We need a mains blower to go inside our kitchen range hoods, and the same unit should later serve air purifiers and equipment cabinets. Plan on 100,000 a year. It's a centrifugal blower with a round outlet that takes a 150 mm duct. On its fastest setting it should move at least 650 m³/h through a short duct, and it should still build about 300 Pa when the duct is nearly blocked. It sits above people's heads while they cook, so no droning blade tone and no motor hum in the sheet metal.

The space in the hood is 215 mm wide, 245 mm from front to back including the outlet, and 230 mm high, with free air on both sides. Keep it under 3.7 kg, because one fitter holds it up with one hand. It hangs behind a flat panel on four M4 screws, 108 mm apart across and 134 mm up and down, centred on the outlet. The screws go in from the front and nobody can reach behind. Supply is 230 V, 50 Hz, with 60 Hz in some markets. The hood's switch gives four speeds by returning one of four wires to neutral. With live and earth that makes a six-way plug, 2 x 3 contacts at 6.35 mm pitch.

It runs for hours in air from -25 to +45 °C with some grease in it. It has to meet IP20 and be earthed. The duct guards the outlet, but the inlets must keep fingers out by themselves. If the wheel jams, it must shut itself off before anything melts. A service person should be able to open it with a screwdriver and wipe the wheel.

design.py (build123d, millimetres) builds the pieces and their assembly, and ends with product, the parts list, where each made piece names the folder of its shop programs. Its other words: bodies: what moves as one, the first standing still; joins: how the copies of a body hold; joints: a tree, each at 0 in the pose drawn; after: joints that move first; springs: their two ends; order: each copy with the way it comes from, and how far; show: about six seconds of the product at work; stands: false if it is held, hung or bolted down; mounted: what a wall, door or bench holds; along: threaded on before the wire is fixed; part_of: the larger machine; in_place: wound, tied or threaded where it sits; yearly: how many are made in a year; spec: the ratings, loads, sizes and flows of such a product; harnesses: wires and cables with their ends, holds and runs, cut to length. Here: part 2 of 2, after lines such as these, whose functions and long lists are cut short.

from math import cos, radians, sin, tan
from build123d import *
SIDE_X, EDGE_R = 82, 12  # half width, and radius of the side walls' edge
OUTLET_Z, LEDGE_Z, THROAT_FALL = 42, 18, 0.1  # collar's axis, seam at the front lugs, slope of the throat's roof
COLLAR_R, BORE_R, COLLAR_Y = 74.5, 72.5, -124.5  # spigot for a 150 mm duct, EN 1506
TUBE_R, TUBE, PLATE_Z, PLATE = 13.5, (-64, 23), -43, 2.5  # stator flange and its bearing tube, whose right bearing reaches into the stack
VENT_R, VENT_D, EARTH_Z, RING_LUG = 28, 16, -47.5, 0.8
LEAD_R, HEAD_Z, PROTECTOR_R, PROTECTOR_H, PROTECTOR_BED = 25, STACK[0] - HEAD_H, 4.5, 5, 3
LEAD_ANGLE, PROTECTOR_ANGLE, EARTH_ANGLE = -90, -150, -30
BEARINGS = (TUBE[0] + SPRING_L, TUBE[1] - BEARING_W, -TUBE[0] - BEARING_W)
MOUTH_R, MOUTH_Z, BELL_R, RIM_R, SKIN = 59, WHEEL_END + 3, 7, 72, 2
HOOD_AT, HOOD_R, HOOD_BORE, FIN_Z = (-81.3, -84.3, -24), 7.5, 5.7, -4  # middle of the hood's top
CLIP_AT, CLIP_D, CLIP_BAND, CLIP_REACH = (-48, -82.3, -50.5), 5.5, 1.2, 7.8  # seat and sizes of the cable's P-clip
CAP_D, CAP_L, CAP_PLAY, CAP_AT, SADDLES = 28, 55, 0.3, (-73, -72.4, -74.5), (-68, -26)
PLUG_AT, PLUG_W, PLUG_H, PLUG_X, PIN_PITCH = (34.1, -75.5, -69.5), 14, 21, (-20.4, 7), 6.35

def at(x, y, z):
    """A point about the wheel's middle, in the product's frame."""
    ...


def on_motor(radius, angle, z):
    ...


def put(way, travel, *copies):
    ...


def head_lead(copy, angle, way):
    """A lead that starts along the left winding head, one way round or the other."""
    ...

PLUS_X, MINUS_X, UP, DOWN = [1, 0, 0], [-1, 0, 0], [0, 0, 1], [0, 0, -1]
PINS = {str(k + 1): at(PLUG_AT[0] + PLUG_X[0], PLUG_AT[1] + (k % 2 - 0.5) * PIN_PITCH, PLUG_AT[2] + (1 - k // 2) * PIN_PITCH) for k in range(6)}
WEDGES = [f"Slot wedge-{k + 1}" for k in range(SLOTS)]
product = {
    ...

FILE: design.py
    "joins": [
        ["Stator core-1", "Stator flange-1", "press"],
        ["Winding-1", "Stator core-1", "glue"],  # wound in the slots and varnished
        ["Thermal protector-1", "Winding-1", "glue"],  # laced into the head and varnished
        *([film, "Winding-1", "glue"] for film in (*WEDGES, "Phase separator-1", "Phase separator-2")),  # by the varnish
        ["Rotor cage-1", "Rotor core-1", "overmould"],
        ["Shaft-1", "Rotor cage-1", "press"],
        ["Wheel-1", "Hub ring-1", "overmould"],
        ["Hub ring-1", "Rotor cage-1", "press"],
        ["E-clip-1", "Shaft-1", "snap"],
        ["Bearing inner-3", "Shaft-1", "press"],
        *([f"Bearing outer-{k}", "Stator flange-1", "press"] for k in (1, 2)),  # light fits that the preload keeps on their shoulders
        ["Bearing outer-3", "Bearing damper-1", "press"],
        ["Stator damper-1", "Stator flange-1", "press"],
        ["Stator damper-1", "Inlet support-1", "press"],
        ["Bearing damper-1", "Right inlet support-1", "press"],
        ["Capacitor-1", "Box-1", "snap"],
        ["Box-1", "Box lid-1", "snap"],
        ["Grommet-1", "Box lid-1", "snap"],
        ["Connector-1", "Box-1", "snap"],
        *([f"Clip nut-{k}", "Upper scroll-1" if k < 3 else "Lower scroll-1", "clamp"] for k in (1, 2, 3, 4)),
    ],
    "joints": [{"name": "wheel", "type": "hinge", "on": "housing", "moves": "rotor", "at": at(0, 0, 0), "axis": PLUS_X}],
    "springs": [{"copy": "Preload spring-1", "from": ["rotor", at(TUBE[0], 0, 0)], "to": ["rotor", at(BEARINGS[0], 0, 0)]}],
    "order": [
        {"group": "wound core", "steps": [
            {"put": ["Stator core-1"]},
            {"put": ["Winding-1"], "in_place": "wound"},
            {"put": ["Phase separator-1", "Phase separator-2"], "in_place": "wound"},  # wound in between the phases
            put(PLUS_X, 70, *WEDGES),
            put(MINUS_X, 20, "Thermal protector-1")]},
        {"group": "wheel", "steps": [
            {"put": ["Hub ring-1"]},
            put(PLUS_X, 90, "Wheel-1")]},
        {"group": "rotor", "steps": [
            {"put": ["Rotor core-1"]},
            put(PLUS_X, 60, "Rotor cage-1"),
            put(MINUS_X, 110, "Shaft-1"),
            put(PLUS_X, 140, "@wheel")]},  # then balanced as one, in two planes, to G 6.3
        {"group": "drive", "steps": [
            {"put": ["Stator flange-1"]},
            put(PLUS_X, 80, "@wound core"),
            put(MINUS_X, 20, "Bearing inner-1", "Bearing outer-1"),
            put(PLUS_X, 20, "Bearing inner-2", "Bearing outer-2"),
            put(MINUS_X, 30, "Lock washer-1"),
            put(MINUS_X, 30, "Earth screw-1"),
            put(PLUS_X, 120, "@rotor"),
            put(MINUS_X, 20, "Preload spring-1"),
            put(MINUS_X, 20, "Shim-1"),
            {"put": ["E-clip-1"], "path": [[0, -14, 0], [-20, 0, 0]]},
            put(PLUS_X, 20, "Bearing inner-3", "Bearing outer-3"),
            put(MINUS_X, 25, "Stator damper-1"),
            put(PLUS_X, 25, "Bearing damper-1"),
            put(MINUS_X, 30, "Inlet support-1"),
            put(PLUS_X, 30, "Right inlet support-1")]},
        {"group": "box", "steps": [
            {"put": ["Box-1"]},
            put(UP, 60, "Capacitor-1"),
            put(PLUS_X, 30, "Connector-1")]},
        {"group": "lid", "steps": [
            {"put": ["Box lid-1"]},
            put(UP, 30, "Grommet-1")]},
        {"put": ["Lower scroll-1"]},
        put(UP, 130, "@drive"),
        put(UP, 90, "Upper scroll-1"),
        put(UP, 120, *(f"Scroll screw-{k}" for k in (1, 2, 3, 4))),
        put(DOWN, 95, "@lid"),
        put(DOWN, 50, "Cable clip-1"),
        put(DOWN, 60, "Clip screw-1"),
        put(DOWN, 65, "@box"),
        put(DOWN, 25, "Box screw-1", "Box screw-2"),
        put(UP, 25, "Clip nut-1", "Clip nut-2"),
        put(DOWN, 75, "Clip nut-3", "Clip nut-4"),
    ],
    # Live passes the protector to the common end of both phases. They meet again at the fastest tap, the auxiliary phase
    # through the capacitor, and return by one of the four taps. Speed switch and fuse belong to the hood.
    "harnesses": [{
        # The leads come with the wound core, and are threaded through vents, guard and grommet as these go on. A loop in the box
        # lets the contacts be latched outside the connector's window, and the spades be pushed on before the can is snapped in.
        "name": "Motor leads", "after": "Clip screw-1",
        "ends": {
            "coil": {"on": "Winding-1", "by": "lead", "at": on_motor(LEAD_R, LEAD_ANGLE, HEAD_Z), "out": MINUS_X, "row": UP, "pitch": 1.9,
                     "after": "Winding-1"},
            "cutout": {**head_lead("Thermal protector-1", PROTECTOR_ANGLE + 10, 1), "after": "Thermal protector-1"},
            "earth": {"on": "Earth screw-1", "by": "ring M4", "at": on_motor(VENT_R, EARTH_ANGLE, EARTH_Z), "out": [0, -0.8, 0.6],
                      "row": MINUS_X, "after": "Earth screw-1"},
            "cap": {"on": "Capacitor-1", "by": "spade 4.8", "at": at(CAP_AT[0] + CAP_L, CAP_AT[1] + 2, CAP_AT[2] - 2), "out": PLUS_X,
                    "row": [0, 1, 0], "pitch": 7},  # tabs 1 and 2 are one pole
            "plug": {"on": "Connector-1", "by": "ferrule", "at": at(PLUG_AT[0] + PLUG_X[0], *PLUG_AT[1:]), "out": MINUS_X, "pins": PINS,
                     "fitted_in_place": True}},  # crimped contacts that latch in the housing
        "holds": {
            "motor": {"at": at(-57.5, -29.5, -7), "along": [-0.85, -0.2, -0.5]},
            "arm": {"tie": "Inlet support-1", "at": at(-81.5, -46, -23.5), "along": [-0.12, -0.9, -0.4]},
            "grommet": {"by": "Grommet-1", "at": at(*HOOD_AT[:2], HOOD_AT[2] - SKIN / 2), "along": DOWN},
            "clip": {"by": "Cable clip-1", "at": at(CLIP_AT[0], CLIP_AT[1] + CLIP_REACH, CLIP_AT[2] - CLIP_BAND - CLIP_D / 2), "along": PLUS_X},
            "branch": {"at": at(-32, -77, -53.5), "along": [1, -0.2, 0.1]}},
        "runs": [
            {"via": ["coil", 24, "motor"], "cover": "sleeve"}, ["earth", 16, "motor"],
            ["cutout", 42, on_motor(28, -112, HEAD_Z - 1.5), on_motor(30, -97, PLATE_Z), "motor"],
            {"via": ["motor", 38, at(-70.3, -31.5, -13.5), at(-79.5, -37, -18), "arm", 55, at(-86, -58, -22), at(-87.5, -69, -13), at(-84, -80, -14), "grommet",
                     54, at(-78, -84, -39), at(-66, -79, -51), "clip", 17, "branch"], "cover": "sleeve"},
            ["branch", 115, at(-10, -83, -44), at(16, -84, -41), at(24, -81, -48), at(16, -80, -54), at(2, -82, -55), at(-3, -80, -63), "plug"],
            ["branch", 80, at(-10, -71, -57), at(12, -66, -62), at(20, -62, -70), at(10, -63, -77), "cap"]],
        # The largest currents, at 60 Hz; the capacitor's 0.65 A are then 345 V
        "wires": [
            ["L", "plug.5", "cutout.1", "AWG22 silicone brown", 0.95],
            ["N4", "cap.2", "coil.1", "AWG22 silicone blue", 0.95],
            ["N3", "plug.2", "coil.2", "AWG22 silicone grey", 0.8],
            ["N2", "plug.3", "coil.3", "AWG22 silicone red", 0.7],
            ["N1", "plug.4", "coil.4", "AWG22 silicone white", 0.6],
            ["N4", "plug.1", "cap.1", "AWG22 silicone blue", 0.95],
            ["Z", "cap.3", "coil.5", "AWG22 silicone orange", 0.65],
            ["PE", "plug.6", "earth.1", "AWG20 silicone green-yellow"]]}, {
        "name": "Protector link", "after": "Thermal protector-1",
        "ends": {"cutout": head_lead("Thermal protector-1", PROTECTOR_ANGLE - 10, -1), "common": head_lead("Winding-1", PROTECTOR_ANGLE - 55, 1)},
        "runs": [["cutout", 20, "common"]],
        "wires": [["U1", "cutout.1", "common.1", "AWG22 silicone brown", 0.95]]}],
    "show": [{"move": {"wheel": 90}, "seconds": 1.5}, {"move": {"wheel": 1080}, "seconds": 4.5, "steady": True}],
    "spec": {
        "size": [199, 223.2, None], "grams": 3000, "volts": 230, "watts": 195, "rpm": 1350, "ip": 20, "range_c": [-25, 45],
        "mates": [["Upper scroll-1", "round duct 150", at(0, COLLAR_Y, OUTLET_Z), [0, -1, 0]], *([f"Clip nut-{k}", "M4"] for k in (1, 2, 3, 4))],
        "loads": [{"joint": "wheel", "newton_metres": 0.5}],  # what the fits must bear; the motor gives 0.44 at its rated speed
        "flows": [{"of": "air", "bar": 0.004, "in": at(x, 40, 0), "out": at(0, COLLAR_Y + 5, OUTLET_Z)} for x in (-SIDE_X, SIDE_X)],
    },
}
